Laboratories that measure dilute dyes, proteins and water samples need a benchtop fluorescence spectrophotometer. It lights a liquid sample with one chosen band of wavelengths and measures the glow at 90 degrees to that light, band by band. Users are chemists, not optics technicians. They load samples all day, sometimes spill them, and change the lamp themselves. The rooms have no extraction. Opening the sample lid must cut off the ultraviolet and protect the detector without relying on software. Opening the lamp's enclosure must put the lamp out.

The sample cell is the common 12.5 x 12.5 x 45 mm cuvette, with the beam 15 mm above its underside. Power comes through an IEC C14 inlet at 100 to 240 V, and data leave by USB. Customers also fit their own sample holders, which must change without tools.

We are a small instrument maker working in sheet metal and machined parts. Two people carry each instrument, as we have no lifting gear. Tooling for the whole product may cost 100,000 euros.

| Item | Target or limit |
|---|---|
| Volume | 600 a year |
| Factory cost | at most 6,000 euros |
| Width x depth x height, lid shut | at most 700 x 650 x 320 mm |
| Mass | at most 45 kg |
| Range, both excitation and emission | 250 to 800 nm |
| Wavelength step | at most 0.5 nm |
| Bandwidth | at least five settings, from 2 nm or finer to 15 nm or wider |
| Fastest scan | at least 30,000 nm/min |
| Clear sample room, holder out | at least 200 x 150 x 130 mm high |
| Opening the lid | at most 10 N, and it stays open |
| Spill kept in the sample room | 100 ml |
| Touchable faces, 35 C room | at most 60 C |

---

**1. What the brief asks of the light**

Two independent scans mean two monochromators, one before the cell and one after it. Filters on a wheel would be cheaper but can't step by 0.5 nm. Dilute samples call for a strong continuous source and a sensitive detector: a 150 W xenon arc and a photomultiplier. The lamp is the ozone-free kind, because the rooms have no extraction. Its output fades at the short end of the range, and whether enough is left at 250 nm stays open. If not, the lamp needs an envelope that passes more there but still blocks the ozone-forming light below about 240 nm.

**2. Two equal monochromators, side by side**

Each housing is about 169 mm wide and 272 mm long. The sample well is 181 mm deep.

- One housing behind the other needs 2 x 272 + 181 = 725 mm of depth, over the 650 limit.
- Stacked, with the bench top at 76 mm and each covered housing 131 mm high, they reach 338 mm, over the 320 limit.
- With the excitation unit beside the well and aimed straight at the cell, its lamp arm lands in the emission unit or in the front panel.

So both stand side by side at the rear, the emission unit behind the well. A toroidal mirror folds the excitation beam towards the cell, at the cost of one reflection. Both units then use the same casting, drive and slits.

**3. A stiff bench on three posts**

All optics stand on one 8 mm aluminium plate on three posts, so a bent chassis can't rack it through them. The case's fronts and right side also tie to it, through sheet brackets. The plate weighs about 5.8 kg (0.27 m2 x 8 mm). Steel of equal stiffness, 5.6 mm thick, would weigh 11.9 kg and bring the instrument to about 44.5 kg, with only 0.5 kg in reserve.

**4. Turning a grating in even steps**

A concave grating disperses and refocuses by itself, where a plane one needs two more mirrors. With 1500 grooves/mm and a 48 mm sine arm, wavelength is nearly proportional to carriage travel: 2 x 667 nm x 0.98 / 48 mm = about 27 nm/mm.

- A 2 mm lead screw on a 200-step motor moves 0.01 mm a step, or 0.27 nm. An 8 mm lead would give 1.1 nm and fail.
- 30,000 nm/min needs 30,000 / 27 / 2 = about 560 rpm.
- There are 34 mm between home and the arm's square position; 800 nm takes about 30.
- The grating swings about an axis 34 mm to its side. It draws back about 26 mm over those 34 mm, which keeps it near focus on fixed slits.
- A spring holds the arm's pin on the carriage and takes out backlash. I expect about 3 N at the pin at home, against the home switch's 1 N; this is to be tested.

**5. Six bandwidths on one disc**

Adjustable jaws would need two accurate moving edges at each of four slits. Each unit instead has one 0.3 mm brass disc with six entrance and exit pairs, which pass beams 0.3 to 5.6 mm wide. At 3.6 nm/mm these give about 1.1 to 20 nm. Towards 800 nm the turned grating spreads the light wider, 667 nm x cos 26° / 194 mm = 3.1 nm/mm, and the widest pair gives about 17 nm. The slits' widths lie along the radius, so a small indexing error shifts a slit along its 10 mm length and not sideways. Pairs are 28.8 degrees apart, 16 whole motor steps. Tubes end 0.5 mm from the disc, so that little light gets round the slit.

**6. Safety that needs no software**

The lid switch feeds both shutter solenoids. With the lid open they lose power, and springs swing the blades over the excitation exit and the emission entrance. The lamp stays lit, which spares it restrikes.

The lamp's enable line runs through the hatch switch and a 70 C hand-reset thermostat in series. The igniter gives up to 30 kV. At a cautious 1 kV/mm that asks for 30 mm of air, and the anode nut has 40 mm to the nearest wall.

An 80 mm fan cools the lamp. I estimate 25 m3/h, which 150 W warms by about 18 K. The air leaves over a baffle that hides the arc.

**7. A well for spills and other holders**

The well is a folded 2 mm steel trough with welded ends, 247 x 177 mm inside. A 100 ml spill stands about 2.6 mm deep. Floor screws have sealing washers, and the holder's seat is bedded in silicone. The seat's threads are blind and end 4.5 mm above the floor.

The cuvette holder locates on two unlike dowels, so it can't go in turned, and two thumbscrews hold it. Leaf springs push the cell against the opposite corner posts.

**8. A lid that stays up**

The hinge axis lies 8 mm inside the lid's rear edge, and the lid opens 110 degrees, past its balance. I estimate 0.75 kg, so lifting at the front takes 7.4 N x 113 / 232 = 3.6 N. Shut, its weight presses soft foam 1 mm onto the well's rim, and two rubber buffers take its fall.

**9. How each family is made at 600 a year**

- **Cover, hatch, chassis, well, lamp house, brackets:** laser-cut and folded steel. This needs no tools of its own, but does need bend reliefs and holes clear of bends.
- **Monochromator housings:** sand-cast A356, then milled. Milling from solid starts with a 16 kg block each, and a die would eat much of the tooling budget. Casting asks for draft, fillets and stock on the seats.
- **Bowed fronts, lid cap, lid skirt, port plug:** injection moulded, five tools in all, with draft and mostly 3 mm walls on the large pieces; the skirt's sides thin to 2 mm.
- **Plinth:** vacuum formed over a raised tool and routed, with 3 degrees of draft.
- **Bench, sine arms, holder plates:** cut from aluminium plate, with their precise holes drilled or reamed in jigs.
- **Spindles, hubs, tubes, mirror cells:** turned.
- **Slit discs and blades:** cut from foil and blackened.
- **Cell holder, pedestal, carriages, detector housing:** milled from aluminium, with the cell's square pocket broached.
- **Foam seals:** die-cut.
- **Controller board:** FR4, etched and reflowed; it is to carry the USB socket, which isn't in the model yet.

**10. What we buy**

Lamp and its supply with igniter, 24 V supply, gratings, mirrors, lens, windows, photomultiplier and socket, photodiode, steppers, lead screws, solenoids, bearings, switches, fan, inlet and fasteners.

**11. Order of assembly**

1. Set the chassis in the plinth; add feet, supplies, inlet and power switch.
2. Build each monochromator separately: carriage and drive, spring, arm and spindle, lower bearing, tubes, slits, shutters, grating.
3. Screw both to the bench, then fit their covers and the detector.
4. Lower the bench onto its posts; add board, mirrors, transfer box, lamp house and lamp.
5. Fit the well, holder seat, holder, lamp shield, fronts and lid.
6. Close with cover and hatch. Align the lamp lit, with a hex key through two plugged holes in the side.

**12. Check against the brief**

| Target | Verdict |
|---|---|
| 600 a year | not shown: the processes suit it, and only the mouldings, plinth and housing castings need large tools, but assembly hours and suppliers' capacity have to be worked out |
| 6,000 euros; 100,000 euros of tooling | not costed: prices for parts, labour and tools have to be added up before release; served by one casting design used twice, folded sheet, concave gratings and only five moulds |
| 700 x 650 x 320 mm | met: about 613 x 569 x 275 over screw heads and inlet |
| 45 kg | met: 38.4 kg calculated |
| 250 to 800 nm | to be tested: the drive's travel covers it, but focus and lamp output at both ends are open |
| Step 0.5 nm | met: 0.27 nm |
| Bandwidths | to be tested: the slits' widths give six, about 1 to 20 nm, but the finest also depend on focus; the widest still gives about 17 nm at 800 nm |
| 30,000 nm/min | to be tested at 560 rpm |
| Sample room | met: 239 x 169 x 149 mm, inside the lid's foam and above the seat's dowels |
| Lid 10 N, stays open | to be tested; 3.6 N estimated |
| 100 ml spill | to be tested for leaks |
| 60 C faces | to be tested: the lamp's air alone reaches about 35 + 18 = 53 C, and the hatch's top needs a heat shield if it passes 60 C |
| Cuvette, C14 inlet, USB, holder change without tools | met but for USB: the cell's underside is 15 mm under the beam, the inlet is at the rear, both supplies take 100 to 240 V, and two thumbscrews free the holder; for USB only the rear opening is drawn, and the board's socket must be added |
| Lid and lamp enclosure safe when opened | to be tested; both rely on switches, wiring and the shutters' springs, not on software |
| Lamp changed by users | to be tested with chemists: two screws free the hatch and the lamp screws in by hand, but it must then be aligned |

Trade-offs I accept:

- Bandwidth comes in six fixed settings.
- The cell's axis lies only 37 mm from the well's right wall, which keeps the beam path short. A holder that reaches further to the right of its sample doesn't fit; whether customers have such holders is still to be asked.
- The spill seal depends on washers and silicone below the liquid's level; if they leak, the floor needs welded studs instead of screw holes.

design.py (build123d, millimetres) builds the pieces and their assembly, and ends with product, the parts list, where each made piece names the folder of its shop programs. Its other words: bodies: what moves as one, the first standing still; joins: how the copies of a body hold; joints: a tree, each at 0 in the pose drawn; after: joints that move first; holds_by: the pair that keeps a setting, or hand, or load; loose: taken away before the rest moves; stops: copies that meet at the end of a range; couples: gears, screws, belts and cables; followers: pushed along until they touch; springs: their two ends; order: each copy with the way it comes from, and how far; show: about six seconds of the product at work; comes_out: pulls right out; bends: pressed aside as the other moves; yearly: how many are made in a year; spec: the ratings, loads, sizes and flows of such a product; harnesses: wires and cables with their ends, holds and runs, cut to length. Part 1 of 3:

FILE: design.py
"""Benchtop scanning spectrofluorometer: xenon lamp, two concave-grating monochromators, cell compartment,"""
from functools import cache
from math import asin, atan2, cos, degrees, radians, sin, sqrt, tan

from build123d import *


# Case
HALF_W, HALF_D, TOP, HEM = 305, 283, 275, 60
BOW, CORNER, BACK_CORNER = 1800, 35, 10
SEAM, NOOK, SILL, WING, GAP = -10, -30, 216, -229, 0.5
THIN, THICK, WALL = 1.2, 2, 3
CEILING = TOP - THIN
COVE, EDGE_BREAK = WALL / 2, 0.3  # in the mouldings' inside corners, and on the case's cut edges
HATCH_X, HATCH_FRONT, HATCH_REAR = 179, -203, -48
HATCH_LOW = 176  # the hatch runs down the right side
VENT_Y, VENT_Z, VENT_PITCH, VENT_SLOT = 78, 250, (27, 6), (18, 3)
LENS_W, LENS_D, LENS_H = 7, 12, 28
LED_AT = (SEAM + LENS_W, -275, TOP - LENS_H / 2)
FRONT_LUGS = [(7, -275.5), (294, -232)]
SIDE_LUGS = [(-23, -275.5), (-296, -210), (-296, -45)]
LUG, LEDGE, RIB_LEAN = 4, 3.4, 0.7
NOOK_SCREW = (-299.2, NOOK, 224)
REAR_SCREWS = [(x, HALF_D, z) for x in (-261, 261) for z in (100, 240)]

# Plinth and chassis
PLINTH_W, PLINTH_FRONT, PLINTH_REAR, PLINTH_LOW, PLINTH_DRAFT = 289, 271, 267, 18, 3
SWITCH_Y, SWITCH_Z = -207, 39
SWITCH_AT = (PLINTH_W - (HEM - SWITCH_Z) * tan(radians(PLINTH_DRAFT)), SWITCH_Y, SWITCH_Z)
SWITCH_WAY = (cos(radians(PLINTH_DRAFT)), 0, -sin(radians(PLINTH_DRAFT)))
PAN, BRIM = PLINTH_LOW + WALL, HEM + WALL
DECK, BACK = PAN + THICK, HALF_D - THIN
FEET = [(x, y) for x in (-235, 235) for y in (-150, 238)]
POSTS, POST_H = [(-215, -185), (212, -165), (20, 235)], 45
INLET, EARTH, BOND, WASHER_T = (222, BACK, 205), (255, BACK, 175), (240, -6, PAN), 0.8
INLET_SCREWS = [(INLET[0] + x, BACK + 3, INLET[2]) for x in (-20, 20)]
LAMP_SUPPLY, LAMP_SUPPLY_SIZE = (246, 115, DECK), (44, 190, 130)
LOW_SUPPLY, LOW_SUPPLY_SIZE = (203, 172, DECK), (30, 99, 97)
SUPPLY_STUDS = [(x, y + s * (size[1] / 2 + 8)) for (x, y, _), size in ((LAMP_SUPPLY, LAMP_SUPPLY_SIZE), (LOW_SUPPLY, LOW_SUPPLY_SIZE)) for s in (-1, 1)]

# Bench and light path
BENCH_T, AXIS = 8, 72
BENCH_LOW = DECK + POST_H
BENCH = BENCH_LOW + BENCH_T
BEAM = BENCH + AXIS
CELL_X, CELL_Y = -67, -119
GRATING_Y, EXCITER_X = 215, 106
MONOS = [Pos(EXCITER_X, GRATING_Y, BENCH), Pos(CELL_X, GRATING_Y, BENCH)]  # excitation, emission
BOARD_AT, BOARD_SIZE, BOARD_T = (-225, 198, BENCH + 10), (110, 160), 1.6
BOARD_HOLES = [(x, y) for x in (-50, 50) for y in (-75, 73)]
USB_X = 20

# Monochromator, about the middle of the grating's path; 1500 grooves/mm, 3.6 nm/mm at the slits
SLIT_Y, SLIT_SPAN, TUB_FACE, TUB_PAD, TUB_H, TUB_FLOOR, TUB_WALL = -190, 80, -212, -55, 128, 10, 12.3
SPREAD = degrees(atan2(SLIT_SPAN, -SLIT_Y))
DISC = (SLIT_SPAN / 2, TUB_FACE, AXIS)
SLITS, SLIT_H, FOIL, HUB_L = (1.4, 2.8, 5.6, 0.3, 0.45, 0.85), 10, 0.3, 12  # 5, 10, 20, 1, 1.5 and 3 nm
SLIT_PITCH, SLIT_GAP = 16 * 1.8, 0.5  # whole motor steps from pair to pair; both port tubes end this close to the disc
DISC_R, HUB_PILOT, HUB_SCREWS, HUB_ARM, DISC_STOP, DISC_TURN = 54, 7, (-6.5, 6.5), 8, 15.5, 164.1
RIGHT_PORT, PORT_NOSE, PORT_COLLAR = (83.5, TUB_FACE, AXIS), SLIT_Y - TUB_FACE - SLIT_GAP, (25, 4)
TUBE_BORE, NOSE_D = 18, 21
BLADE_L, BLADE_T, BLADE_Y, BLADE_SWING, BLADE_FLATS = 50, 0.5, SLIT_Y + FOIL + 1, 25, 4.4
SOLENOIDS, SOLENOID_EARS = [(x, TUB_FACE, AXIS - BLADE_L) for x in (0, SLIT_SPAN)], (-17, 17)
MOTOR_L, MOTOR_PILOT, MOTOR_BOLTS = 28, 22, [(u, v) for u in (-15.5, 15.5) for v in (-15.5, 15.5)]  # NEMA 17
PLATE_T, PLATE_EARS, SHAFT_HOLE = 3, [(14, 26.5), (-14, -26.5)], 18
BOSS_H, BEARING_D, BEARING_BORE, BEARING_W, FLANGE_T, RECESS_H = 30, 19, 18.99, 6, 1.5, 12
ARM_Z, ARM_T, SINE_BAR, PIN_D = 34, 6, 48, 6
# The grating swings about an axis beside it, so it draws back as it turns and keeps its focus on the slits
PIVOT, GRATING_OFFSET = (34, -6), (-34, -6)
HOME_TURN = degrees(asin(PIVOT[0] / SINE_BAR))  # from zero order to home, just past 900 nm
ARM = Pos(PIVOT) * Rot(Z=-HOME_TURN)
SPINDLE_Z, SPINDLE_RELIEF, SPINDLE_SEAT = (1.5, ARM_Z + ARM_T - 0.2), (8.5, 10), 25
DRIVE_Z, SCREW_Y, ROD_Y, HOME_Y, LEAD = 24, -92, -74, -51, 2
PAD_Y, PAD_H = (-125, -42), 48
CARRIAGE_L, CARRIAGE_Y, CARRIAGE_Z, TRAVEL, BUSH = 24, (-104, -35), (14, 33), (-2, 36), (10, 8.03, 20)
ROD_D, ROD_SEAT = 7.98, 8  # f7, as an ISO 3547 wrapped bush asks; bonded in H7
DRIVE_STOPS, NUT_SCREWS = [(TRAVEL[0] - PIN_D - CARRIAGE_L, ROD_Y), (TRAVEL[1], ROD_Y)], (-8, 8)
ARM_POST, SPRING_Z = (0, -24), 22
SPRING_END = (ARM * Pos(ARM_POST)).position
SPRING_ANCHOR = (-34, SPRING_END.Y)
GRATING_FEET = [(-14, -30), (14, -30)]
TUB_FEET = [(-30, -6), (-25, -165), (80, -160)]
TUB_SCREWS, GASKET_T, GASKET_SET = [(-48.6, -190), (-48.6, -90), (-48.6, 15), (25, 54.6), (70.7, -55), (108.6, -185), (40, -208.5)], 2, 1.5
TUBE_L, TUBE_D, TUBE_THREAD, LENS_SEAT, RING_T, RING_SET = 53, 32, 24, 7, 4, 3
TUBE_SPIGOT = (-8, -2.5)
PMT_AT, PMT_BLOCK, PMT_Z, PMT_WINDOW = (98, -232), (65, 120), (36, 121), 91
PMT_SEAL, O_RING, O_GROOVE = (86, TUB_FACE, AXIS), (32, 2), (2.7, 1.5)  # bore and cord; width and depth
PMT_SCREWS, SOCKET_SCREWS, SOCKET_LEFT = [(75, 52), (75, 104)], [(81, -246.5), (115, -217.5)], 76
PAD_TAPS = [(TUB_PAD, SCREW_Y - v, DRIVE_Z + u) for u, v in PLATE_EARS]
WALL_TAPS = {3: [Vector(DISC) + (u, 0, -v) for u, v in PLATE_EARS] + [(x + u, y, z) for x, y, z in SOLENOIDS for u in SOLENOID_EARS], 4: [(x, TUB_FACE, z) for x, z in PMT_SCREWS]}

# Compartment and cell holder
LINER_X, LINER_Y, RIM = (-279, -28), (-234, -53), 240
LINER_SCREWS = [(x, y) for x in (-260, -135) for y in (-215, -72)]
BASE_T, TOWER_W, POCKET, CUVETTE, BEAM_OVER_FLOOR = 6, 25, 12.8, 12.5, 15  # cuvette holder, 10 mm path
SILL_X, SILL_Y, SILL_TOP, SILL_SEAL_T, NOOK_LOW = (-283.5, -4), (-243, -25), 208.5, 6, 213
FLOOR, SEAT_T, SEAT_SCREWS = BENCH + THICK, 12, [(-36, -12), (16, -12)]
BASE_Z = FLOOR + SEAT_T
TOWER_Z, CELL_Z, TOWER_TOP = BASE_Z + BASE_T, BEAM - BEAM_OVER_FLOOR, BEAM + 15
THUMBSCREWS, DOWELS, TOWER_SCREWS = [(-33, 12), (12, -33)], {4: (-33, -33), 5: (18, 18)}, [(-9, -9), (9, 9)]
WINDOW_W, WINDOW_TOP = 8, BEAM + 7
LEAF_SCREWS, LEAF_T, LEAF_SEAT = (104.5, 111), 0.5, 9.5
STAYS, STAY_T, STAY_TAB, STAY_SCREW, STAY_FEET = [(-287, NOOK + THIN), (85, -241.8)], 3, 212.75, (-1, -13), [(13, 15), (29, 15)]
STAY_EAR = (NOOK_SCREW[0] - STAYS[0][0], 0, NOOK_SCREW[2] - BENCH)
LEDGE_SCREWS = [(x + STAY_SCREW[0], y + STAY_SCREW[1]) for x, y in STAYS]

# Lid
LID_RIGHT, LID_REAR, LID_TOP, BAND, SKIRT_LOW = SEAM - 1.5, NOOK - 4, 273, 247, 217.5
HINGE_Y, HINGE_Z, HINGES, LID_OPEN = -42, 265, (-235, -110), 110
HINGE_T, HINGE_PLAY, LEAF_HALF, STOP_ARM, STOP_HEAD = 3, 0.2, 4.5, 14, 5.5
STOP_ANGLE = radians(180 - LID_OPEN) - asin((LEAF_HALF + STOP_HEAD / 2) / STOP_ARM)
HINGE_STOP = (HINGE_Y - STOP_ARM * cos(STOP_ANGLE), HINGE_Z - STOP_ARM * sin(STOP_ANGLE))
POST_SCREWS, POST_SCREW_Z, LEAF_FOOT_SCREWS = (19, 33), 228, [(-15, -72), (-15, -132)]
LID_SCREWS, WELL_TOP = [(x, y) for x in (-222, -143) for y in (-75, -135)] + [(-255, -212), (-150, -215), (-48, -215), (-48, -75)], 256.5
PIN_L, PIN_GROOVE = 8.5, (6.4, 7.05)
PORT_D, PORT_BORE, PORT_LOW, SEAL_T = 33, 26, BAND + WALL + RING_SET, 8
NOSE, PLUNGER, PRESSED, BRACKET_REACH = 22, 5, 2, 11
LID_SWITCH = (-17.8, -200, SKIRT_LOW - NOSE - PLUNGER + PRESSED)
BUFFER_D, BUFFER_H, CATCH_X = 16, 8, -120
BUFFERS = [(CATCH_X + x, LINER_Y[0] - 14.5) for x in (-28, 28)]

# Transfer optics and lamp house
BOX_X, BOX_Y, BOX_TOP, LINING_T = (LINER_X[1] + RING_SET, 152), (-180, LINER_Y[1]), 185, 6
BOX_SCREWS = [(50, BOX_Y[0] - 10), (130, BOX_Y[0] - 10), (70, BOX_Y[1] + 10)]
SPLITTER_X, STAND_FEET, ADJUST_R, MIRROR_GAP, MIRROR_OUT = 20, [(-20, -17), (20, -17)], 20, 8, 23
ADJUSTERS = [(ADJUST_R * sin(radians(a)), AXIS + ADJUST_R * cos(radians(a))) for a in (90, 210, 330)]
GRATING_MOUNT = Rot(Z=SPREAD / 2) * Pos(GRATING_OFFSET) * Pos(Y=MIRROR_OUT)  # on the sine arm
ENTRANCE = Vector(EXCITER_X + SLIT_SPAN, GRATING_Y + SLIT_Y, BENCH)
TO_LAMP, OFF_AXIS = Vector(sin(radians(SPREAD)), -cos(radians(SPREAD))), 30
COLLECTOR = ENTRANCE + TO_LAMP * 172
LAMP = Pos(COLLECTOR - TO_LAMP.rotate(Axis.Z, OFF_AXIS) * 52)
MIRRORS = [Pos(COLLECTOR) * Rot(Z=180 + SPREAD + OFF_AXIS / 2) * Pos(Y=MIRROR_OUT), Pos(EXCITER_X, CELL_Y, BENCH) * Rot(Z=225) * Pos(Y=MIRROR_OUT)]
STANDS = [*MIRRORS, Pos(SPLITTER_X, CELL_Y, BENCH) * Rot(Z=45)]
INSULATOR_T, TERMINAL_T, LAMP_L, TERMINAL_HOLES, INSULATOR_SCREWS = 5, 10, 127, (10, 21), (-17, 36)
TERMINAL_W, TERMINAL_Y, KEYWAY, CELL_T, CELL_FLOOR = 12, (-8, 27), (12.2, 2), 12, 9
HOUSE_X, HOUSE_Y = (163, HALF_W - THIN - 6), (-182, -54)  # 40 of air round the anode, for the igniter's 30 kV
HOUSE_SCREWS = [(x, y) for x in (246, 274) for y in (HOUSE_Y[0] - 11, HOUSE_Y[1] + 11)]
SHIELD_SCREWS = [(y, z) for y in (HOUSE_Y[0] - 11, HOUSE_Y[1] + 11) for z in (105, 255)]
SIDE_SCREWS = [(y, z) for z in (HATCH_LOW + 9, 100) for y in (-170, -80)]
FAN = (HOUSE_X[0] - THIN, sum(HOUSE_Y) / 2, 227)
FAN_SCREWS = [(FAN[1] + u, FAN[2] + v) for u in (-35.75, 35.75) for v in (-35.75, 35.75)]
EXHAUST, EXHAUST_SLOTS, DUCT_T = (FAN[1], 223), ((60, 8), (2, 6), (55, 4)), 6.4
BAFFLE_GAP, BAFFLE_Z = 20, (177, 196, 250)
GROMMET, GLAND, HOUSE_EARTH = (250, HOUSE_Y[1], 100), (260, HOUSE_Y[1] + THIN, 225), (286, HOUSE_Y[1], 140)
THERMOSTAT, IGNITER = (260, HOUSE_Y[0] - THIN, 248), (-7, -58, 20)
SNOUT = ENTRANCE + TO_LAMP * ((HOUSE_Y[1] + THIN - ENTRANCE.Y) / TO_LAMP.Y) + (0, 0, AXIS)
SNOUT_L = (SNOUT.Y - GRATING_Y - TUB_FACE + RING_SET) / TO_LAMP.Y
HATCH_SWITCH = (215, HOUSE_Y[0] - THIN - BRACKET_REACH, CEILING - NOSE - PLUNGER + PRESSED)
TUB_TOP = BENCH + TUB_H + GASKET_SET + THIN
SUPPLY_TOP, STRIP_H, STRIP_IN = DECK + LAMP_SUPPLY_SIZE[2], 8, 15
TIES_ON = {"Chassis-1": (DECK, [(262, -60, 0), (250, -130, 0)]), "Lamp supply-1": (SUPPLY_TOP, [(261, 160, 0), (261, 70, 0)]),
           "Bench-1": (BENCH, [(-158, 60, 0), (-120, -32, 90), (45, -30, 90), (125, -32, 90)]),
           "Housing cover-2": (TUB_TOP, [(-95, 200, 90), (-35, 150, 90), (-95, 80, 90), (-60, 45, 90)]),
           "Housing cover-1": (TUB_TOP, [(115, 200, 90), (80, 35, 0)]), "Transfer box-1": (BOX_TOP, [(80, -80, 0), (80, -160, 0)])}
TIES = [(host, Pos(x, y, z) * Rot(Z=a)) for host, (z, places) in TIES_ON.items() for x, y, a in places]

X, Y, Z = Vector(1, 0, 0), Vector(0, 1, 0), Vector(0, 0, 1)
CUT, KEEP = Mode.SUBTRACT, Mode.INTERSECT


def at(point, way=Z):
    """The place at a point whose z axis runs that way; its x axis is x, or y if the way is along x."""
    return Plane(point, x_dir=Y if abs(way.X) > 0.9 else X, z_dir=way).location


def block(xs, ys, zs, mode=Mode.ADD):
    with Locations((min(xs), min(ys), min(zs))):
        Box(*(abs(b - a) for a, b in (xs, ys, zs)), align=Align.MIN, mode=mode)


def rods(points, way, d, length, mode=Mode.ADD):
    with Locations(*(at(p, way) for p in points)):
        Cylinder(d / 2, length, align=(Align.CENTER, Align.CENTER, Align.MIN), mode=mode)


def holes(points, way, d, depth):
    rods(points, way, d, depth, CUT)


def level(points, z):
    return [(x, y, z) for x, y, *_ in points]


def outline(points):
    """A polygon; a third number rounds that corner."""
    with BuildSketch() as s:
        with BuildLine():
            Polyline(*(p[:2] for p in points), close=True)
        make_face()
        for u, v, radius in (p for p in points if len(p) == 3):
            fillet(s.vertices().sort_by_distance((u, v, 0))[0], radius)
    return s.sketch


def prism(axis, sketch, span, mode=Mode.ADD):
    """A sketch in the other two axes, extruded over a span of x, y or z."""
    plane, way = {"x": (Plane.YZ, X), "y": (Plane.XZ, Y), "z": (Plane.XY, Z)}[axis]
    extrude(Pos(way * min(span)) * plane.location * sketch, abs(span[1] - span[0]), way, mode=mode)


def turn(profile, places=((0, 0, 0),), mode=Mode.ADD):
    """A profile of (radius, z), revolved about z at each place."""
    solid = Solid.revolve((Plane.XZ.location * outline(profile)).face(), 360, Axis.Z)
    with Locations(*places):
        add(solid, mode=mode)


def strip(axis, points, t, span, radius=None):
    """Folded sheet: the points follow one face, and the thickness lies to their left."""
    points = [Vector(p) for p in points]
    left = [Z.cross(b - a).normalized() for a, b in zip(points, points[1:])]
    near, far = [], []
    for p, m, n in zip(points, left[:1] + left, left + left[-1:]):
        q, bend, r = p + (m + n) * t / (1 + m.dot(n)), m.cross(n).Z, radius or t
        near.append((p.X, p.Y, r + t * (bend > 0))[:3 if abs(bend) > 0.01 else 2])
        far.append((q.X, q.Y, r + t * (bend < 0))[:3 if abs(bend) > 0.01 else 2])
    prism(axis, outline(near + far[::-1]), span)


def tab(axis, points, t, span):
    """A flange of one bend, with a relief at each side."""
    (u, v), deep = points[1], 3.5 * t
    prism(axis, outline([(u - deep, v - deep), (u + deep, v - deep), (u + deep, v + deep), (u - deep, v + deep)]), (span[0] - t, span[1] + t), CUT)
    strip(axis, points, t, span)


def tray(xs, ys, floor, rim, t):
    """A floor with four folded walls that lap at the corners."""
    way, inset = (1 if rim > floor else -1), 2.5 * t
    for axis, (a, b), (c, d) in (("y", xs, ys), ("x", ys, xs)):
        strip(axis, [(a, rim), (a, floor), (b, floor), (b, rim)][::way], t, (c + inset, d - inset))
    walls = (floor + way * 2 * t, rim)
    for k, side in enumerate((1, -1)):
        block(xs, (ys[k], ys[k] + side * t), walls)
        block((xs[k], xs[k] + side * t), (ys[0] + t + 0.2, ys[1] - t - 0.2), walls)


def slots(axis, centre, pitch, count, size, span):
    with BuildSketch() as s:
        with Locations(centre), GridLocations(*pitch, *count):
            SlotOverall(max(size), min(size), rotation=90 * (size[1] > size[0]))
    prism(axis, s.sketch, span, CUT)


def frame(outer, inner, t, radius=2):
    """A flat frame between two rectangles, each given by its spans of x and y."""
    with BuildPart() as p:
        with BuildSketch():
            for (xs, ys), mode in ((outer, Mode.ADD), (inner, CUT)):
                with Locations((sum(xs) / 2, sum(ys) / 2)):
                    Rectangle(xs[1] - xs[0], ys[1] - ys[0], mode=mode)
        extrude(amount=t)
        edges = p.edges().filter_by(Axis.Z).group_by(Axis.X)
        fillet(edges[0] + edges[-1], radius)
    return p.part


def creases(part):
    """The edges at which two faces meet about square."""
    normals = {}
    for face in part.faces():
        for edge in face.edges():
            normals.setdefault(edge, []).append(face.normal_at(edge @ 0.5))
    return ShapeList(edge for edge, ways in normals.items() if ways[0].get_angle(ways[-1]) > 60)


def break_edges(sheet, t):
    """Chamfers the cut edges on both sides of a sheet; no hand meets those of screw holes and bend reliefs."""
    sides = [f for f in sheet.faces() if 2 * f.area > t * sum(e.length for e in f.edges())]
    rims = {e for f in sides for e in f.edges() if e.length > 5 and not e.is_closed}
    chamfer([e for e in creases(sheet) if e in rims], EDGE_BREAK)


def keyholes(x):
    """Where a hex key on two of the collecting mirror's screws crosses a wall: the lamp is aligned lit, with all covers on."""
    way = Plane(MIRRORS[0]).y_dir
    heads = [(MIRRORS[0] * Pos(u, 0, z)).position for u, z in ADJUSTERS[1:]]
    return [(x, p.Y + way.Y * (x - p.X) / way.X, p.Z) for p in heads]


def plan(inset, rear, z=0, right=None, front=None, corner=None, back=0):
    """The case's plan, drawn in by inset (at the front by front): straight sides, a bowed front, round corners."""
    side, radius = HALF_W - inset, BOW - (inset if front is None else front)
    right = side if right is None else right
    bow = lambda x: (x, BOW - HALF_D - sqrt(radius**2 - x**2))
    with BuildSketch(Plane.XY.offset(z)) as s:
        with BuildLine():
            Polyline(bow(right), (right, rear), (-side, rear), bow(-side))
            ThreePointArc(bow(-side), bow((right - side) / 2), bow(right))
        make_face()
        fillet([v for v in s.vertices() if abs(v.X) > side - 0.01 and v.Y < rear - 1], corner or CORNER - inset)
        if back:
            fillet(s.vertices().group_by(Axis.Y)[-1], back)
    return s.sketch


# ---- Case

def plinth_body(inset, low, high):
    with BuildPart() as p:
        extrude(plan(HALF_W - PLINTH_W + inset, PLINTH_REAR - inset, HEM, front=HALF_D - PLINTH_FRONT + inset, corner=30 - inset, back=14 - inset), HEM - low, -Z)
        draft(p.faces().sort_by(Axis.Z)[1:-1], Plane.XY.offset(HEM), -PLINTH_DRAFT)
        fillet(p.edges().group_by(Axis.Z)[0], 2 * WALL - inset)
        extrude(p.faces().sort_by(Axis.Z)[-1], high - HEM)
    return p.part


def brim_plan():
    return plan(WALL + GAP, HALF_D - WALL - GAP, HEM, back=8)


def make_plinth():
    with BuildPart() as p:
        add(plinth_body(0, PLINTH_LOW, BRIM))
        extrude(brim_plan(), WALL, Z)
        add(plinth_body(WALL, PAN, BRIM), mode=CUT)
        fillet(p.faces().sort_by(Axis.Z)[-1].inner_wires()[0].edges(), 2.5)
        holes(level(FRONT_LUGS + SIDE_LUGS, HEM), Z, 5, WALL)
        holes(level(FEET, PLINTH_LOW), Z, 5.5, WALL)
        holes([Vector(SWITCH_AT) + SWITCH_WAY], -Vector(SWITCH_WAY), 16.5, 6)
    return p.part


def make_chassis(brushed=True):
    side, front, riser = 275, -228, 258
    with BuildPart() as p:
        strip("x", [(front + 20, PAN), (riser, PAN), (riser, BRIM), (BACK, BRIM), (BACK, CEILING)], THICK, (-side + 3 * THICK, side - 3 * THICK))
        block((-side + 3 * THICK, side - 3 * THICK), (front + 2 * THICK, 0), (PAN, DECK))
        tab("x", [(front, PAN + 30), (front, PAN), (front + 20, PAN)], THICK, (-200, 200))
        strip("y", [(-side, PAN + 30), (-side, PAN), (side, PAN), (side, PAN + 30)], THICK, (-180, 245))
        for places, d in ((FEET, 5.4), (SUPPLY_STUDS + [BOND], 4), (POSTS, 5)):
            holes(level(places, PAN), Z, d, THICK)
        for places, d in ((REAR_SCREWS, 5.4), ([EARTH], 4), (INLET_SCREWS, 4.2)):
            holes([(x, BACK, z) for x, _, z in places], -Y, d, THICK)
        wall, usb = (BACK - THICK, BACK), (BOARD_AT[0] + USB_X, BOARD_AT[2] + BOARD_T + 5.5)
        for (x, z), w, h in ((INLET[::2], 27.5, 31.5), (usb, 15, 14)):
            block((x - w / 2, x + w / 2), wall, (z - h / 2, z + h / 2), CUT)
        for x in (-195, 205):
            slots("y", (x, 140), (9, 34), (9, 2), (4, 28), wall)
        if brushed:
            break_edges(p.part, THICK)
    return p.part


def make_main_cover(brushed=True):
    bend, wrap, low = 2 * THIN, HALF_D - BACK_CORNER - THIN, NOOK_LOW
    with BuildPart() as p:
        extrude(plan(bend, HALF_D, CEILING, front=0, corner=CORNER - bend, back=BACK_CORNER - THIN), THIN, Z)
        prism("z", plan(0, WING + 5) & outline([(0, WING - THIN), (HALF_W, WING - THIN), (HALF_W, -HALF_D), (0, -HALF_D)]), (CEILING, TOP))
        block((-HALF_W, SEAM + bend + THIN), (-HALF_D, NOOK + bend + THIN), (CEILING, TOP), CUT)
        block((SEAM, SEAM + LENS_W + 0.3), (-HALF_D, -HALF_D + LENS_D + GAP), (CEILING, TOP), CUT)
        strip("y", [(-HALF_W + 9, TOP), (-HALF_W, TOP), (-HALF_W, HEM)], THIN, (NOOK + bend + THIN, wrap - THIN))
        strip("y", [(HALF_W, HEM), (HALF_W, TOP), (HALF_W - 9, TOP)], THIN, (WING + GAP, wrap - THIN))
        block((-HALF_W, -HALF_W + THIN), (NOOK, 0), (HEM, TOP - bend))
        # The slit between the top and each rear corner is a bend relief
        strip("z", [(-253, HALF_D), (-HALF_W, HALF_D), (-HALF_W, 250)], THIN, (HEM, TOP - bend), BACK_CORNER)
        strip("z", [(HALF_W, 250), (HALF_W, HALF_D), (253, HALF_D)], THIN, (HEM, TOP - bend), BACK_CORNER)
        # The two walls of the lid's nook share one corner of the blank
        strip("x", [(NOOK + 9, TOP), (NOOK, TOP), (NOOK, low)], THIN, (-HALF_W + bend + THIN, SEAM - GAP))
        block((-HALF_W + THIN + 0.4, -290), (NOOK, NOOK + THIN), (low, TOP - bend))
        block((SEAM - 64, SEAM + THIN), (NOOK, NOOK + THIN), (low, TOP - 9), CUT)
        strip("y", [(SEAM + 9, TOP), (SEAM, TOP), (SEAM, low)], THIN, (-HALF_D + LENS_D + GAP, NOOK - 9))
        for x in HINGES:
            block((x - 5, x + 3), (NOOK, NOOK + THIN), (low, HINGE_Z + LEAF_HALF + 0.8), CUT)
        block((HATCH_X - GAP, HALF_W), (HATCH_FRONT - GAP, HATCH_REAR + GAP), (HATCH_LOW - GAP, TOP), CUT)
        left = (-HALF_W, -HALF_W + THIN)
        slots("x", (VENT_Y, VENT_Z), VENT_PITCH, (4, 5), VENT_SLOT, left)
        slots("x", (VENT_Y - 63, VENT_Z + 3), (1, 1), (1, 1), VENT_SLOT[::-1], left)
        slots("x", (VENT_Y - 10, VENT_Z - 18), (1, 1), (1, 1), (118, 1.5), left)
        holes([NOOK_SCREW], Y, 5, THIN)
        holes(REAR_SCREWS, -Y, 5.5, THIN)
        holes([(HALF_W, y, z) for y, z in SIDE_SCREWS[2:]], -X, 5.5, THIN)
        holes(keyholes(HALF_W - THIN), X, 8, THIN)
        if brushed:
            break_edges(p.part, THIN)
    return p.part


def make_nook_corner():  # shuts the corner that the cover's blank leaves open
    x, y = SEAM + THIN, NOOK + THIN
    with BuildPart() as p:
        strip("z", [(x - 80, y), (x, y), (x, y - 25)], THIN, (NOOK_LOW, TOP - 3 * THIN))
    return p.part


def make_hatch():
    with BuildPart() as p:
        strip("y", [(HALF_W, HATCH_LOW), (HALF_W, TOP), (HATCH_X, TOP)], THIN, (HATCH_FRONT, HATCH_REAR))
        holes([(HALF_W, y, z) for y, z in SIDE_SCREWS[:2]], -X, 5.5, THIN)
        slots("x", EXHAUST, *EXHAUST_SLOTS, (HALF_W - THIN, HALF_W))
    return p.part


def fascia(top):
    """The bowed skin that both front mouldings are cut from."""
    extrude(plan(0, 0, HEM), top - HEM, Z)
    extrude(plan(WALL, 0, HEM), top - HEM, Z, mode=CUT)


def lug(points, low, t, way):
    """A lug that thins along the way that the mould's core leaves."""
    root, lean = min(map(Vector, points), key=way.dot), way * tan(radians(0.6))
    with BuildPart() as p:
        prism("z", outline(points), (low, low + t))
        for z, normal in ((low, Z - lean), (low + t, -Z - lean)):
            split(bisect_by=Plane(root + Z * z, z_dir=normal))
    return p.part


def make_front_panel(drilled=True):
    (x0, y0), (x1, y1), (sx, sy) = *FRONT_LUGS, LEDGE_SCREWS[1]
    with BuildPart() as p:
        fascia(CEILING)
        block((SEAM, HALF_W), (-HALF_D, WING), (HEM, CEILING), KEEP)
        prism("z", outline([(SEAM, -282), (SEAM + WALL, -282), (SEAM + WALL - 0.2, -HALF_D + LENS_D), (SEAM - RIB_LEAN, -HALF_D + LENS_D)]), (BRIM, CEILING))
        fillet(p.edges().filter_by(Axis.Z).sort_by_distance((SEAM + WALL, WALL - HALF_D, SILL))[0], COVE)
        block((SEAM - 1, SEAM + LENS_W), (-HALF_D, -HALF_D + LENS_D), (TOP - LENS_H, TOP), CUT)
        add(lug([(SEAM + 1, -282), (x0 + 7, -282), (x0 + 6, y0 + 6), (SEAM + 1, y0 + 6)], BRIM, LUG + 0.2, Y))
        add(lug([(x1 - 8, -255), (x1 + 2, -249), (x1 + 8, -236), (x1 + 7, y1 + 6), (x1 - 6, y1 + 6)], BRIM, LUG + 0.3, Y))
        add(lug([(sx - 12, -279.5), (sx + 12, -278.5), (sx + 7, sy + 7), (sx - 7, sy + 7)], STAY_TAB - 0.15, LEDGE, Y))
        if drilled:
            holes(level(FRONT_LUGS, BRIM), Z, 5, 2 * LUG)
            holes([(sx, sy, STAY_TAB)], Z, 4, 2 * LUG)
    return p.part


def make_compartment_front(drilled=True):
    right, rear, slope = SEAM - 1, NOOK - GAP, tan(radians(0.8))
    reach = LINER_Y[0] - 1 + HALF_D
    wedge = lambda a: outline([(a, SILL - LEDGE), (a + reach, SILL - LEDGE + reach * slope), (a + reach, SILL - reach * slope), (a, SILL)])
    with BuildPart() as ledge:
        prism("y", wedge(-HALF_W), (-HALF_D, 0))
        prism("x", wedge(-HALF_D), (-HALF_W, 0))
        block((LINER_X[0] - 1, 0), (LINER_Y[0] - 1, 0), (HEM, SILL), CUT)
        extrude(plan(0, 0, HEM), SILL - HEM, Z, mode=KEEP)
    with BuildPart() as p:
        fascia(SILL - 2)
        add(ledge.part)
        block((-HALF_W, right), (-HALF_D, rear), (HEM, SILL), KEEP)
        fillet([e for e in p.edges().filter_by_position(Axis.Z, SILL - LEDGE, SILL - WALL + 0.2) if e.is_interior], COVE)
        for x, y in SIDE_LUGS:
            corners = [(x + u, y + v) if x < -290 else (x + v, y + u + 1) for u, v in ((-6.5, -19), (6, -5), (6, 6), (-6.5, 6))]
            add(lug(corners, BRIM, LUG + 0.2, (X + Y).normalized()))
        if drilled:
            holes(level(SIDE_LUGS, BRIM), Z, 5, 2 * LUG)
            holes(level(LEDGE_SCREWS[:1], SILL), -Z, 4, LEDGE)
    return p.part


def make_stay():
    high = STAY_TAB - BENCH
    with BuildPart() as p:
        prism("y", outline([(-16.3, 110), (-4, 12), (36, 12), (36, 60), (8, high - 12), (-8, high - 12), (-8, high + 18, 2), (-16.3, high + 18, 2)]), (0, STAY_T))
        strip("x", [(0, 20), (0, 0), (24, 0)], STAY_T, (6, 36))
        strip("x", [(STAY_T, high - 20), (STAY_T, high), (-20, high)], STAY_T, (-5, 3))
        holes(level(STAY_FEET, 0), Z, 4.5, STAY_T)
        holes(level([STAY_SCREW], high), -Z, 3, STAY_T)
        holes([STAY_EAR], Y, 4, STAY_T)
    return p.part


def make_status_lens():
    with BuildPart() as p:
        block((-LENS_W, 0), (-HALF_D - LED_AT[1], -HALF_D - LED_AT[1] + LENS_D), (-LENS_H / 2, LENS_H / 2))
        holes([(0, 0, 0)], -X, 5.1, 4)
    return p.part


# ---- Lid

def lid_body(inset, steps):
    """Rows of (z, inset at the left, inset at the front, corner), trimmed by the side view with its round hinge edge."""
    top, draft = LID_TOP - inset, tan(radians(1))
    with BuildPart() as p:
        loft([plan(side, NOOK, z, LID_RIGHT - inset - (z - BAND) * draft, front, corner) for z, side, front, corner in steps], ruled=True)
        prism("x", outline([(-300, BAND), (LID_REAR - inset, BAND), (LID_REAR - inset - 0.4, top, 8 - inset), (-300, top)]), (-HALF_W, 0), KEEP)
    return p.part


def lid_outside():
    return lid_body(0, [(BAND, 1, 1, 34), (269.5, 1.4, 1.4, 33.6), (270.8, 22, 50, 18), (LID_TOP + 1, 22.2, 50.2, 17.8)])


def port_hole():
    port, bore = PORT_D / 2, PORT_BORE / 2
    with BuildPart() as p:
        turn([(0, PORT_LOW), (bore - 0.2, PORT_LOW), (bore, LID_TOP - 2.5), (port - 0.1, LID_TOP - 2.5), (port, LID_TOP), (0, LID_TOP)])
    return p.part


def make_lid_cap():
    port, bore = PORT_D / 2, PORT_BORE / 2
    with BuildPart() as room:
        add(lid_body(WALL, [(BAND, 4, 4, 31), (266.6, 4.3, 4.3, 30.7), (267.9, 24, 52, 16), (LID_TOP - 2, 26, 54, 14)]))
        fillet(creases(room.part).filter_by_position(Axis.Z, BAND + 1, LID_TOP), COVE)
    with BuildPart() as p:
        add(lid_outside())
        add(room.part, mode=CUT)
        turn([(1.4, WELL_TOP), (3.5, WELL_TOP), (3.65, LID_TOP - 2), (1.25, LID_TOP - 2)], LID_SCREWS)
        turn([(0, PORT_LOW), (bore + 1.8, PORT_LOW), (bore + 2.2, 268), (port + 2, 268), (port + 2.1, LID_TOP - 1), (0, LID_TOP - 1)], [(CELL_X, CELL_Y)])
        add(CELL * port_hole(), mode=CUT)
        for x in HINGES:
            prism("y", outline([(x - 6.5, BAND), (x + 6.5, BAND), (x + 5, HINGE_Z + 6.5), (x - 5, HINGE_Z + 6.5)]), (HINGE_Y, NOOK), CUT)
    return p.part


def make_lid_skirt():
    rear, right, top = LID_REAR - WALL - 0.4, LID_RIGHT - WALL - 0.4, BAND + WALL
    with BuildPart() as room:
        loft([plan(11 + d, NOOK, z, right - d) for z, d in ((SKIRT_LOW, 2.4), (BAND, 2.8))], ruled=True)
        fillet([e for e in creases(room.part) if e.center().Z > SKIRT_LOW + 1 and e.center().Y < rear], COVE)
    with BuildPart() as roof:
        extrude(plan(4.4, rear, BAND, right), WALL, Z)
        fillet(creases(roof.part).filter_by(Axis.Z), COVE)
    with BuildPart() as p:
        loft([plan(11 + d, rear - d, z, right - d) for z, d in ((SKIRT_LOW, 0.4), (BAND, 0))], ruled=True)
        add(room.part, mode=CUT)
        add(roof.part)
        fillet([e for e in creases(p.part) if e.is_interior and e.center().Y < rear - WALL], COVE / 2)
        turn([(0, top), (6.6, top), (6.4, WELL_TOP), (0, WELL_TOP)], LID_SCREWS)
        turn([(0, BAND), (4.3, BAND), (4.1, WELL_TOP - 2.5), (2, WELL_TOP - 2.5), (2, WELL_TOP), (0, WELL_TOP)], LID_SCREWS, CUT)
        holes([(CELL_X, CELL_Y, BAND)], Z, PORT_BORE - 2, WALL)
        for x in HINGES:
            block((x - 5, x + 5), (HINGE_Y - 12, NOOK), (BAND, top), CUT)
            holes([(x + u, y, BAND) for u, y in LEAF_FOOT_SCREWS], Z, 3.6, WALL)
    return p.part


def make_port_plug():
    with BuildPart() as p:
        turn([(0, 0), (PORT_D / 2 - 0.5, 0), (PORT_D / 2 - 0.5, -2.5), (PORT_BORE / 2 + 0.2, -2.5), (PORT_BORE / 2 + 0.1, -13), (PORT_BORE / 2 - 0.4, -15), (11.7, -15), (11.5, -2.5), (0, -2.5)])
    return p.part


def make_lid_seal():  # soft open-cell foam, which the lid's own weight presses 1 mm onto the rim
    with BuildPart() as p:
        with BuildSketch(), Locations((sum(LINER_X) / 2, sum(LINER_Y) / 2)):
            for grow, radius, mode in ((8, 6, Mode.ADD), (-12, 2, CUT)):
                RectangleRounded(LINER_X[1] - LINER_X[0] + grow, LINER_Y[1] - LINER_Y[0] + grow, radius, mode=mode)
        extrude(amount=SEAL_T)
    return p.part


def make_hinge_post():
    (y, z), wall, front, back = HINGE_STOP, LINER_Y[1], HINGE_Y - 1.5, HINGE_Y + 7.5
    with BuildPart() as p:
        strip("z", [(0, back), (0, wall), (40, wall)], HINGE_T, (POST_SCREW_Z - 10, POST_SCREW_Z + 10), 2 * HINGE_T)
        prism("x", outline([(front, POST_SCREW_Z), (back, POST_SCREW_Z), (back, z - 10), (HINGE_Y + 4, z - 1), (HINGE_Y + 4, HINGE_Z + 4, 4), (HINGE_Y - 1.7, HINGE_Z + 4, 3.9),
                            (y - 4, z + 1.7, 3), (y - 4, z - 4, 3), (front - 4, z - 4, 1), (front, POST_SCREW_Z + 13)]), (0, HINGE_T))
        holes([(0, HINGE_Y, HINGE_Z)], X, 4.1, HINGE_T)
        holes([(0, y, z)], X, 3, HINGE_T)
        holes([(x, wall, POST_SCREW_Z) for x in POST_SCREWS], Y, 4, HINGE_T)
    return p.part


def make_hinge_leaf():  # its tail meets the stop screw
    foot, face, low, high = BAND + WALL, -HINGE_PLAY, HINGE_Z - LEAF_HALF, HINGE_Z + LEAF_HALF
    with BuildPart() as p:
        strip("y", [(-22, foot), (face, foot), (face, HINGE_Z)], HINGE_T, (-140, -64), 2 * HINGE_T)
        prism("x", outline([(-140, low), (HINGE_Y + 17, low, 2), (HINGE_Y + 17, high, 2), (-140, high, 2)]), (face - HINGE_T, face))
        holes([(face, HINGE_Y, HINGE_Z)], -X, 4.1, HINGE_T)
        holes(level(LEAF_FOOT_SCREWS, foot), Z, 3, HINGE_T)
    return p.part


def make_hinge_pin():  # grooved for an E-clip DIN 6799 3.2
    low, high = PIN_GROOVE
    with BuildPart() as p:
        turn([(0, -1.5), (3.25, -1.5), (3.25, 0), (2, 0), (2, low), (1.6, low), (1.6, high), (2, high), (2, PIN_L - 0.3), (1.7, PIN_L), (0, PIN_L)])
    return p.part


# ---- Bench and compartment

def bench_taps():
    """Tapped holes by thread size."""
    feet = [(s * Pos(f)).position for s in STANDS + [Pos(s) for s in STAYS] for f in (STAND_FEET if s in STANDS else STAY_FEET)]
    return {3: [Vector(BOARD_AT) + h for h in BOARD_HOLES],
            4: LINER_SCREWS + [(CELL_X + x, CELL_Y + y) for x, y in SEAT_SCREWS] + BOX_SCREWS + HOUSE_SCREWS + feet + [LAMP.position + (0, y) for y in INSULATOR_SCREWS],
            5: [m.position + f for m in MONOS for f in TUB_FEET]}


def bench_dowels():
    """Holes by size for the drive's stop pins, which run on through each housing's floor and locate it."""
    return {d: [m.position + pin for m in MONOS] for d, pin in zip((6.03, 6.2), DRIVE_STOPS)}


def make_bench():
    with BuildPart() as p:
        prism("z", outline([(-285, -240, 15), (275, -240, 10), (298, -212, 10), (298, -15, 5), (219, -15, 5), (219, 45, 10), (183, 108, 10), (183, 276, 5), (-285, 276, 5)]), (0, BENCH_T))
        for d, places in (bench_taps() | bench_dowels()).items():
            holes(level(places, 0), Z, d, BENCH_T)
        holes(level([LAMP.position + (0, TERMINAL_HOLES[0])], 0), Z, 24, BENCH_T)
        with Locations(*level(POSTS, BENCH_T)):
            CounterSinkHole(2.75, 5.6, counter_sink_angle=90)
    return p.part


def make_liner():
    """Floor and sides of the sample well; with its two ends welded on it holds light out and spills in."""
    (left, right), (front, rear) = LINER_X, LINER_Y
    with BuildPart() as p:
        strip("y", [(left, RIM), (left, BENCH), (right, BENCH), (right, RIM)], THICK, (front + THICK, rear - THICK))
        holes(level(LINER_SCREWS + [(CELL_X + x, CELL_Y + y) for x, y in SEAT_SCREWS], BENCH), Z, 4.5, THICK)
        holes([(right, CELL_Y, BEAM)], -X, 20, THICK)
    return p.part


def liner_end(y):
    left, right = LINER_X
    prism("y", outline([(left, BENCH, 2 * THICK), (right, BENCH, 2 * THICK), (right, RIM), (left, RIM)]), (y, y + THICK))


def make_liner_front():
    with BuildPart() as p:
        liner_end(LINER_Y[0])
    return p.part


def make_liner_back():
    with BuildPart() as p:
        liner_end(LINER_Y[1] - THICK)
        holes([(CELL_X, LINER_Y[1], BEAM)], -Y, 20, THICK)
        holes([(x + u, LINER_Y[1], POST_SCREW_Z) for x in HINGES for u in POST_SCREWS], -Y, 4.2, THICK)
    return p.part


def make_sill():
    """Shuts the gap between the well and the case, and carries the lid's switch."""
    with BuildPart() as p:
        add(frame((SILL_X, SILL_Y), (LINER_X, LINER_Y), THIN))
        holes(level([LID_SWITCH], 0), Z, 8.2, THIN)
    return p.part


def make_sill_seal():
    """Closed-cell foam under the front's ledge and the walls of the lid's nook."""
    return frame((SILL_X, SILL_Y), ((LINER_X[0], SEAM - 1), (LINER_Y[0], NOOK - 3.5)), SILL_SEAL_T)


def make_catch_plate():
    """The lid's two buffers land on it."""
    with BuildPart() as p:
        strip("x", [(0, -20), (0, 0), (-24, 0)], THICK, (-40, 40))
    return p.part


def make_switch_bracket():
    with BuildPart() as p:
        strip("y", [(10, THIN), (-BRACKET_REACH, THIN), (-BRACKET_REACH, -22)], THIN, (-16, 16))
        holes([(0, 0, 0)], Z, 8.3, THIN)
    return p.part


def holder_plan():
    return outline([(-46, -46, 5), (26, -46, 5), (26, 26, 5), (-46, 26, 5)])


def make_holder_seat():
    """Bedded in silicone on the well's floor; its blind threads stand above any spill."""
    with BuildPart() as p:
        prism("z", holder_plan(), (0, SEAT_T))
        holes(level(THUMBSCREWS, SEAT_T), -Z, 5, 7.5)
        for d, place in DOWELS.items():
            holes(level([place], 0), Z, d - 0.01, SEAT_T)
        with Locations(*level(SEAT_SCREWS, SEAT_T)):
            CounterSinkHole(2.25, 4.5, counter_sink_angle=90)
    return p.part


def make_holder_base():
    with BuildPart() as p:
        prism("z", holder_plan(), (0, BASE_T))
        holes(level(THUMBSCREWS, 0), Z, 5.8, BASE_T)
        holes(level([DOWELS[5]], 0), Z, 5.03, BASE_T)
        with BuildSketch(), Locations(DOWELS[4]):
            SlotOverall(7, 4.3, rotation=45)
        extrude(amount=BASE_T, mode=CUT)
        with Locations(*(at((x, y, 0), -Z) for x, y in TOWER_SCREWS)):
            CounterSinkHole(2.25, 4.5, counter_sink_angle=90)
    return p.part


def make_cell_pedestal():
    """The cell stands on its top; each spring lies in a groove."""
    half, groove = TOWER_W / 2, (-WINDOW_W / 2, WINDOW_W / 2)
    with BuildPart() as p:
        block((-half, half), (-half, half), (TOWER_Z, CELL_Z))
        block((-half, -LEAF_SEAT), groove, (TOWER_Z, CELL_Z), CUT)
        block(groove, (-half, -LEAF_SEAT), (TOWER_Z, CELL_Z), CUT)
        for way in (X, Y):
            holes([Z * z - way * LEAF_SEAT for z in LEAF_SCREWS], way, 3, 6.5)
        holes(level(TOWER_SCREWS, TOWER_Z), Z, 4.5, CELL_Z - TOWER_Z)
    return p.part


def make_cell_holder():
    """Open on all four sides; its corner posts guide the cell unbroken to the floor."""
    side, pocket, window = ((-w / 2, w / 2) for w in (TOWER_W, POCKET, WINDOW_W))
    with BuildPart() as p:
        block(side, side, (CELL_Z, TOWER_TOP))
        block(pocket, pocket, (CELL_Z, TOWER_TOP), CUT)  # cuvette 12.5 x 12.5 x 45
        chamfer(p.faces().sort_by(Axis.Z)[-1].inner_wires()[0].edges(), 0.8)
        block(side, window, (CELL_Z, WINDOW_TOP), CUT)
        block(window, side, (CELL_Z, WINDOW_TOP), CUT)
        holes(level(TOWER_SCREWS, CELL_Z), Z, 4, 12)
    return p.part


def make_cell_spring():
    """Its nose stands 0.8 into the cell, below the beam, and pushes it onto the opposite posts."""
    x = -LEAF_SEAT
    with BuildPart() as p:
        strip("y", [(x, LEAF_SCREWS[0] - 4.5), (x, CELL_Z + 0.5), (x + 4.7, CELL_Z + 5), (x + 2.3, CELL_Z + 9)], LEAF_T, (-3, 3), 4 * LEAF_T)
        holes([(x, 0, z) for z in LEAF_SCREWS], -X, 3.2, LEAF_T)
    return p.part


# ---- Monochromator

def tub_plan(grow=0):
    front = TUB_FACE + 10 - 2.2 * bool(grow)
    with BuildSketch() as s:
        add(outline([(-42, front, 5), (102, front, 5), (102, -165, 15), (69, -118, 25), (56, 48, 25), (-42, 48, 25)]))
        if grow:
            offset(amount=grow)
    return s.sketch


def housing_casting(stock=0):
    with BuildPart() as room:
        extrude(Pos(Z=TUB_FLOOR) * tub_plan(), TUB_H, Z, taper=-1.5)
        turn([(0, TUB_FLOOR), (17, TUB_FLOOR), (16, BOSS_H + stock), (0, BOSS_H + stock)], [PIVOT], CUT)
        fillet(room.edges().group_by(Axis.Z)[0], 3)
    with BuildPart() as p:
        extrude(Pos(Z=-stock) * tub_plan(TUB_WALL), TUB_H + 2 * stock, Z, taper=1)
        extrude(Pos(Z=-stock) * outline([(TUB_PAD - 2.5, PAD_Y[0]), (-48, PAD_Y[0]), (-48, PAD_Y[1]), (TUB_PAD - 2.5, PAD_Y[1])]), PAD_H + stock, Z, taper=1.5)
        add(room.part, mode=CUT)
    return p.part


def make_housing():
    with BuildPart() as p:
        add(housing_casting())
        block((TUB_PAD, 150), (TUB_FACE, 100), (0, TUB_H), KEEP)
        holes(level([PIVOT], 0), Z, BEARING_BORE, BOSS_H)
        holes(level([PIVOT], 0), Z, 24, RECESS_H)
        for places, d in ((TUB_FEET, 5.5), (DRIVE_STOPS, PIN_D), ([SPRING_ANCHOR], 4)):
            holes(level(places, 0), Z, d, TUB_FLOOR + 1)
        holes(level(TUB_SCREWS, TUB_H), -Z, 3, 10)
        # The slit wall
        for places, d in (([DISC], SHAFT_HOLE), ([RIGHT_PORT], NOSE_D + 0.2), ([(0, TUB_FACE, AXIS)], TUBE_THREAD), (SOLENOIDS, 7), ([Vector(DISC) - Z * DISC_STOP, *WALL_TAPS[3]], 3), (WALL_TAPS[4], 4)):
            holes(places, Y, d, 12)
        holes([RIGHT_PORT], Y, PORT_COLLAR[0] + 0.1, PORT_COLLAR[1])
        # The drive's pad
        for places, d in (([(SCREW_Y, DRIVE_Z)], SHAFT_HOLE), ([(ROD_Y, DRIVE_Z)], ROD_SEAT), ([(HOME_Y, DRIVE_Z)], 8)):
            holes([(TUB_PAD, y, z) for y, z in places], X, d, 16)
        holes(PAD_TAPS, X, 3, 8)
    return p.part


def make_motor_plate():
    with BuildPart() as p:
        with BuildSketch():
            RectangleRounded(42, 62, 3)
            Circle(MOTOR_PILOT / 2 + 0.1, mode=CUT)
        extrude(amount=PLATE_T)
        holes(level(PLATE_EARS, 0), Z, 3.4, PLATE_T)
        with Locations(*level(MOTOR_BOLTS, PLATE_T)):
            CounterSinkHole(1.7, 3.45, counter_sink_angle=90)
    return p.part


def tub_lid(t, hole):
    with BuildPart() as p:
        extrude(tub_plan(TUB_WALL), t, Z)
        block((-60, 120), (TUB_FACE - 2, -220), (0, t), CUT)
        block((SOCKET_LEFT - 6, 120), (TUB_FACE + 0.5, -220), (0, t), CUT)
        holes(level(TUB_SCREWS, 0), Z, hole, t)
    return p.part


def make_housing_cover():
    return tub_lid(THIN, 3.6)


def make_housing_gasket():
    return tub_lid(GASKET_T, 5.2)


def make_spindle():
    (low, top), (a, b), collar = SPINDLE_Z, SPINDLE_RELIEF, BOSS_H + FLANGE_T
    with BuildPart() as p:  # the upper bearing's seat is k5; the lower slides under its preload washer
        turn([(0, low), (2.3, low), (3, low + 0.7), (3, a), (2.3, a), (2.3, b), (2.995, b), (2.995, SPINDLE_SEAT - 1), (3.003, SPINDLE_SEAT), (3.003, collar),
              (4.5, collar), (4.5, ARM_Z), (3.01, ARM_Z), (3.01, top - 0.5), (2.7, top), (0, top)])
    return p.part


def grating_screws():
    return [(GRATING_MOUNT * Pos(f)).position for f in GRATING_FEET]


def make_sine_arm():
    with BuildPart() as p:
        prism("z", outline([(-7, -SINE_BAR - 7, 6), (7, -SINE_BAR - 7, 6), (11, 13, 10), (-55, 0, 6), (-50, -30, 6), (-10, -26, 8)]), (0, ARM_T))
        for places, d in (([(0, 0), (0, -SINE_BAR)], PIN_D), ([ARM_POST], 4), (grating_screws(), 3)):
            holes(level(places, 0), Z, d, ARM_T)
    return p.part


def make_grating_stand():
    """Its three sprung screws tilt and focus the grating."""
    return stand(ARM_Z + ARM_T, GRATING_FEET, 3.4)

def make_carriage():
    """Aluminium, so that it grows with the housing and the scale holds."""
    face = -PIN_D / 2
    with BuildPart() as p:
        block((face - CARRIAGE_L, face), CARRIAGE_Y, CARRIAGE_Z)
        holes([(face, SCREW_Y, DRIVE_Z)], -X, 10.3, CARRIAGE_L)  # flanged nut Tr8 x 2
        holes([(face - CARRIAGE_L, SCREW_Y + u, DRIVE_Z) for u in NUT_SCREWS], X, 3, 9)
        holes([(face, ROD_Y, DRIVE_Z)], -X, BUSH[0], CARRIAGE_L)
    return p.part


def ring(outer, inner, height):
    with BuildPart() as p:
        turn([(inner / 2, 0), (outer / 2, 0), (outer / 2, height), (inner / 2, height)])
    return p.part


def make_arm_spring():
    return ring(6, 4.6, SPRING_END.X - SPRING_ANCHOR[0] - 3)


def make_slit_disc():
    with BuildPart() as p:
        with BuildSketch():
            Circle(DISC_R)
            Circle(HUB_PILOT / 2 + 0.025, mode=CUT)
            with Locations(*((x, 0) for x in HUB_SCREWS)):
                Circle(1.6, mode=CUT)
            for k, width in enumerate(SLITS):
                for side, shadow in ((0, FOIL * tan(radians(SPREAD))), (180, 0)):  # the right-hand beam passes aslant
                    with PolarLocations(SLIT_SPAN / 2, 1, SLIT_PITCH * k + side):
                        Rectangle(width + shadow, SLIT_H, mode=CUT)
        extrude(amount=FOIL)
    return p.part


def make_slit_hub():
    with BuildPart() as p:
        add(ring(18, 5.02, HUB_L))
        add(ring(HUB_PILOT, 5.02, HUB_L + 1))
        holes([(x, 0, 0) for x in HUB_SCREWS], Z, 3, HUB_L)
        holes([(0, 0, HUB_L - HUB_ARM)], -Y, 3, 9)
    return p.part


def blade(window):
    with BuildPart() as p:
        with BuildSketch():
            add(outline([(-5, 5, 4), (5, 5, 4), (3, -BLADE_L), (-3, -BLADE_L)]))
            add(Circle(3.05, mode=Mode.PRIVATE) & Rectangle(BLADE_FLATS + 0.1, 7, mode=Mode.PRIVATE), mode=CUT)
            with Locations((0, -BLADE_L)):
                Circle(9)
                if window:
                    Circle(6.25, mode=CUT)
        extrude(amount=BLADE_T)
    return p.part


def make_shutter_blade():
    return blade(False)


def make_filter_arm():
    return blade(True)


def make_beam_tube():
    r, m, bore, nose, (end, relief), seat = TUBE_D / 2, TUBE_THREAD / 2, TUBE_BORE / 2, NOSE_D / 2, TUBE_SPIGOT, TUBE_L - LENS_SEAT
    with BuildPart() as p:  # a nose up to the slit disc, M24 x 1.5 in the housing, a seat for a 25 mm lens at the other end
        turn([(bore, -PORT_NOSE), (nose, -PORT_NOSE), (nose, end), (m - 1, end), (m, end + 1), (m, relief), (m - 1.1, relief), (m - 1.1, 0), (r, 0), (r, TUBE_L),
              (12.55, TUBE_L), (12.55, seat), (11.5, seat), (11.5, 3), (bore, 3)])
    return p.part


def make_port_tube():
    """Lines the right-hand port up to the disc, so that light passes by the slit alone."""
    (d, t), bore, nose = PORT_COLLAR, TUBE_BORE / 2, NOSE_D / 2
    with BuildPart() as p:
        turn([(d / 2 - 1.25, 0), (d / 2, 0), (d / 2, t), (nose, t), (nose, PORT_NOSE), (bore, PORT_NOSE), (bore, t)])
    return p.part


def make_light_seal():
    return ring(38, 26, RING_T)


def make_detector_housing():
    front, (bore, _), (width, depth) = 2 * PMT_AT[1] - TUB_FACE, O_RING, O_GROOVE
    with BuildPart() as p:
        block(PMT_BLOCK, (front, TUB_FACE), PMT_Z)
        holes([(*PMT_AT, PMT_Z[0] + 3)], Z, 33, 90)
        holes([(PMT_WINDOW, TUB_FACE, AXIS)], -Y, 16, 18)
        add(at(PMT_SEAL, -Y) * ring(bore + 2 * width, bore, depth), mode=CUT)  # an O-ring 32 x 2 round port and window keeps light out of the joint
        holes([(x, TUB_FACE, z) for x, z in PMT_SCREWS], -Y, 4.5, 40)
        holes(level(SOCKET_SCREWS, PMT_Z[1]), -Z, 3, 8)
    return p.part
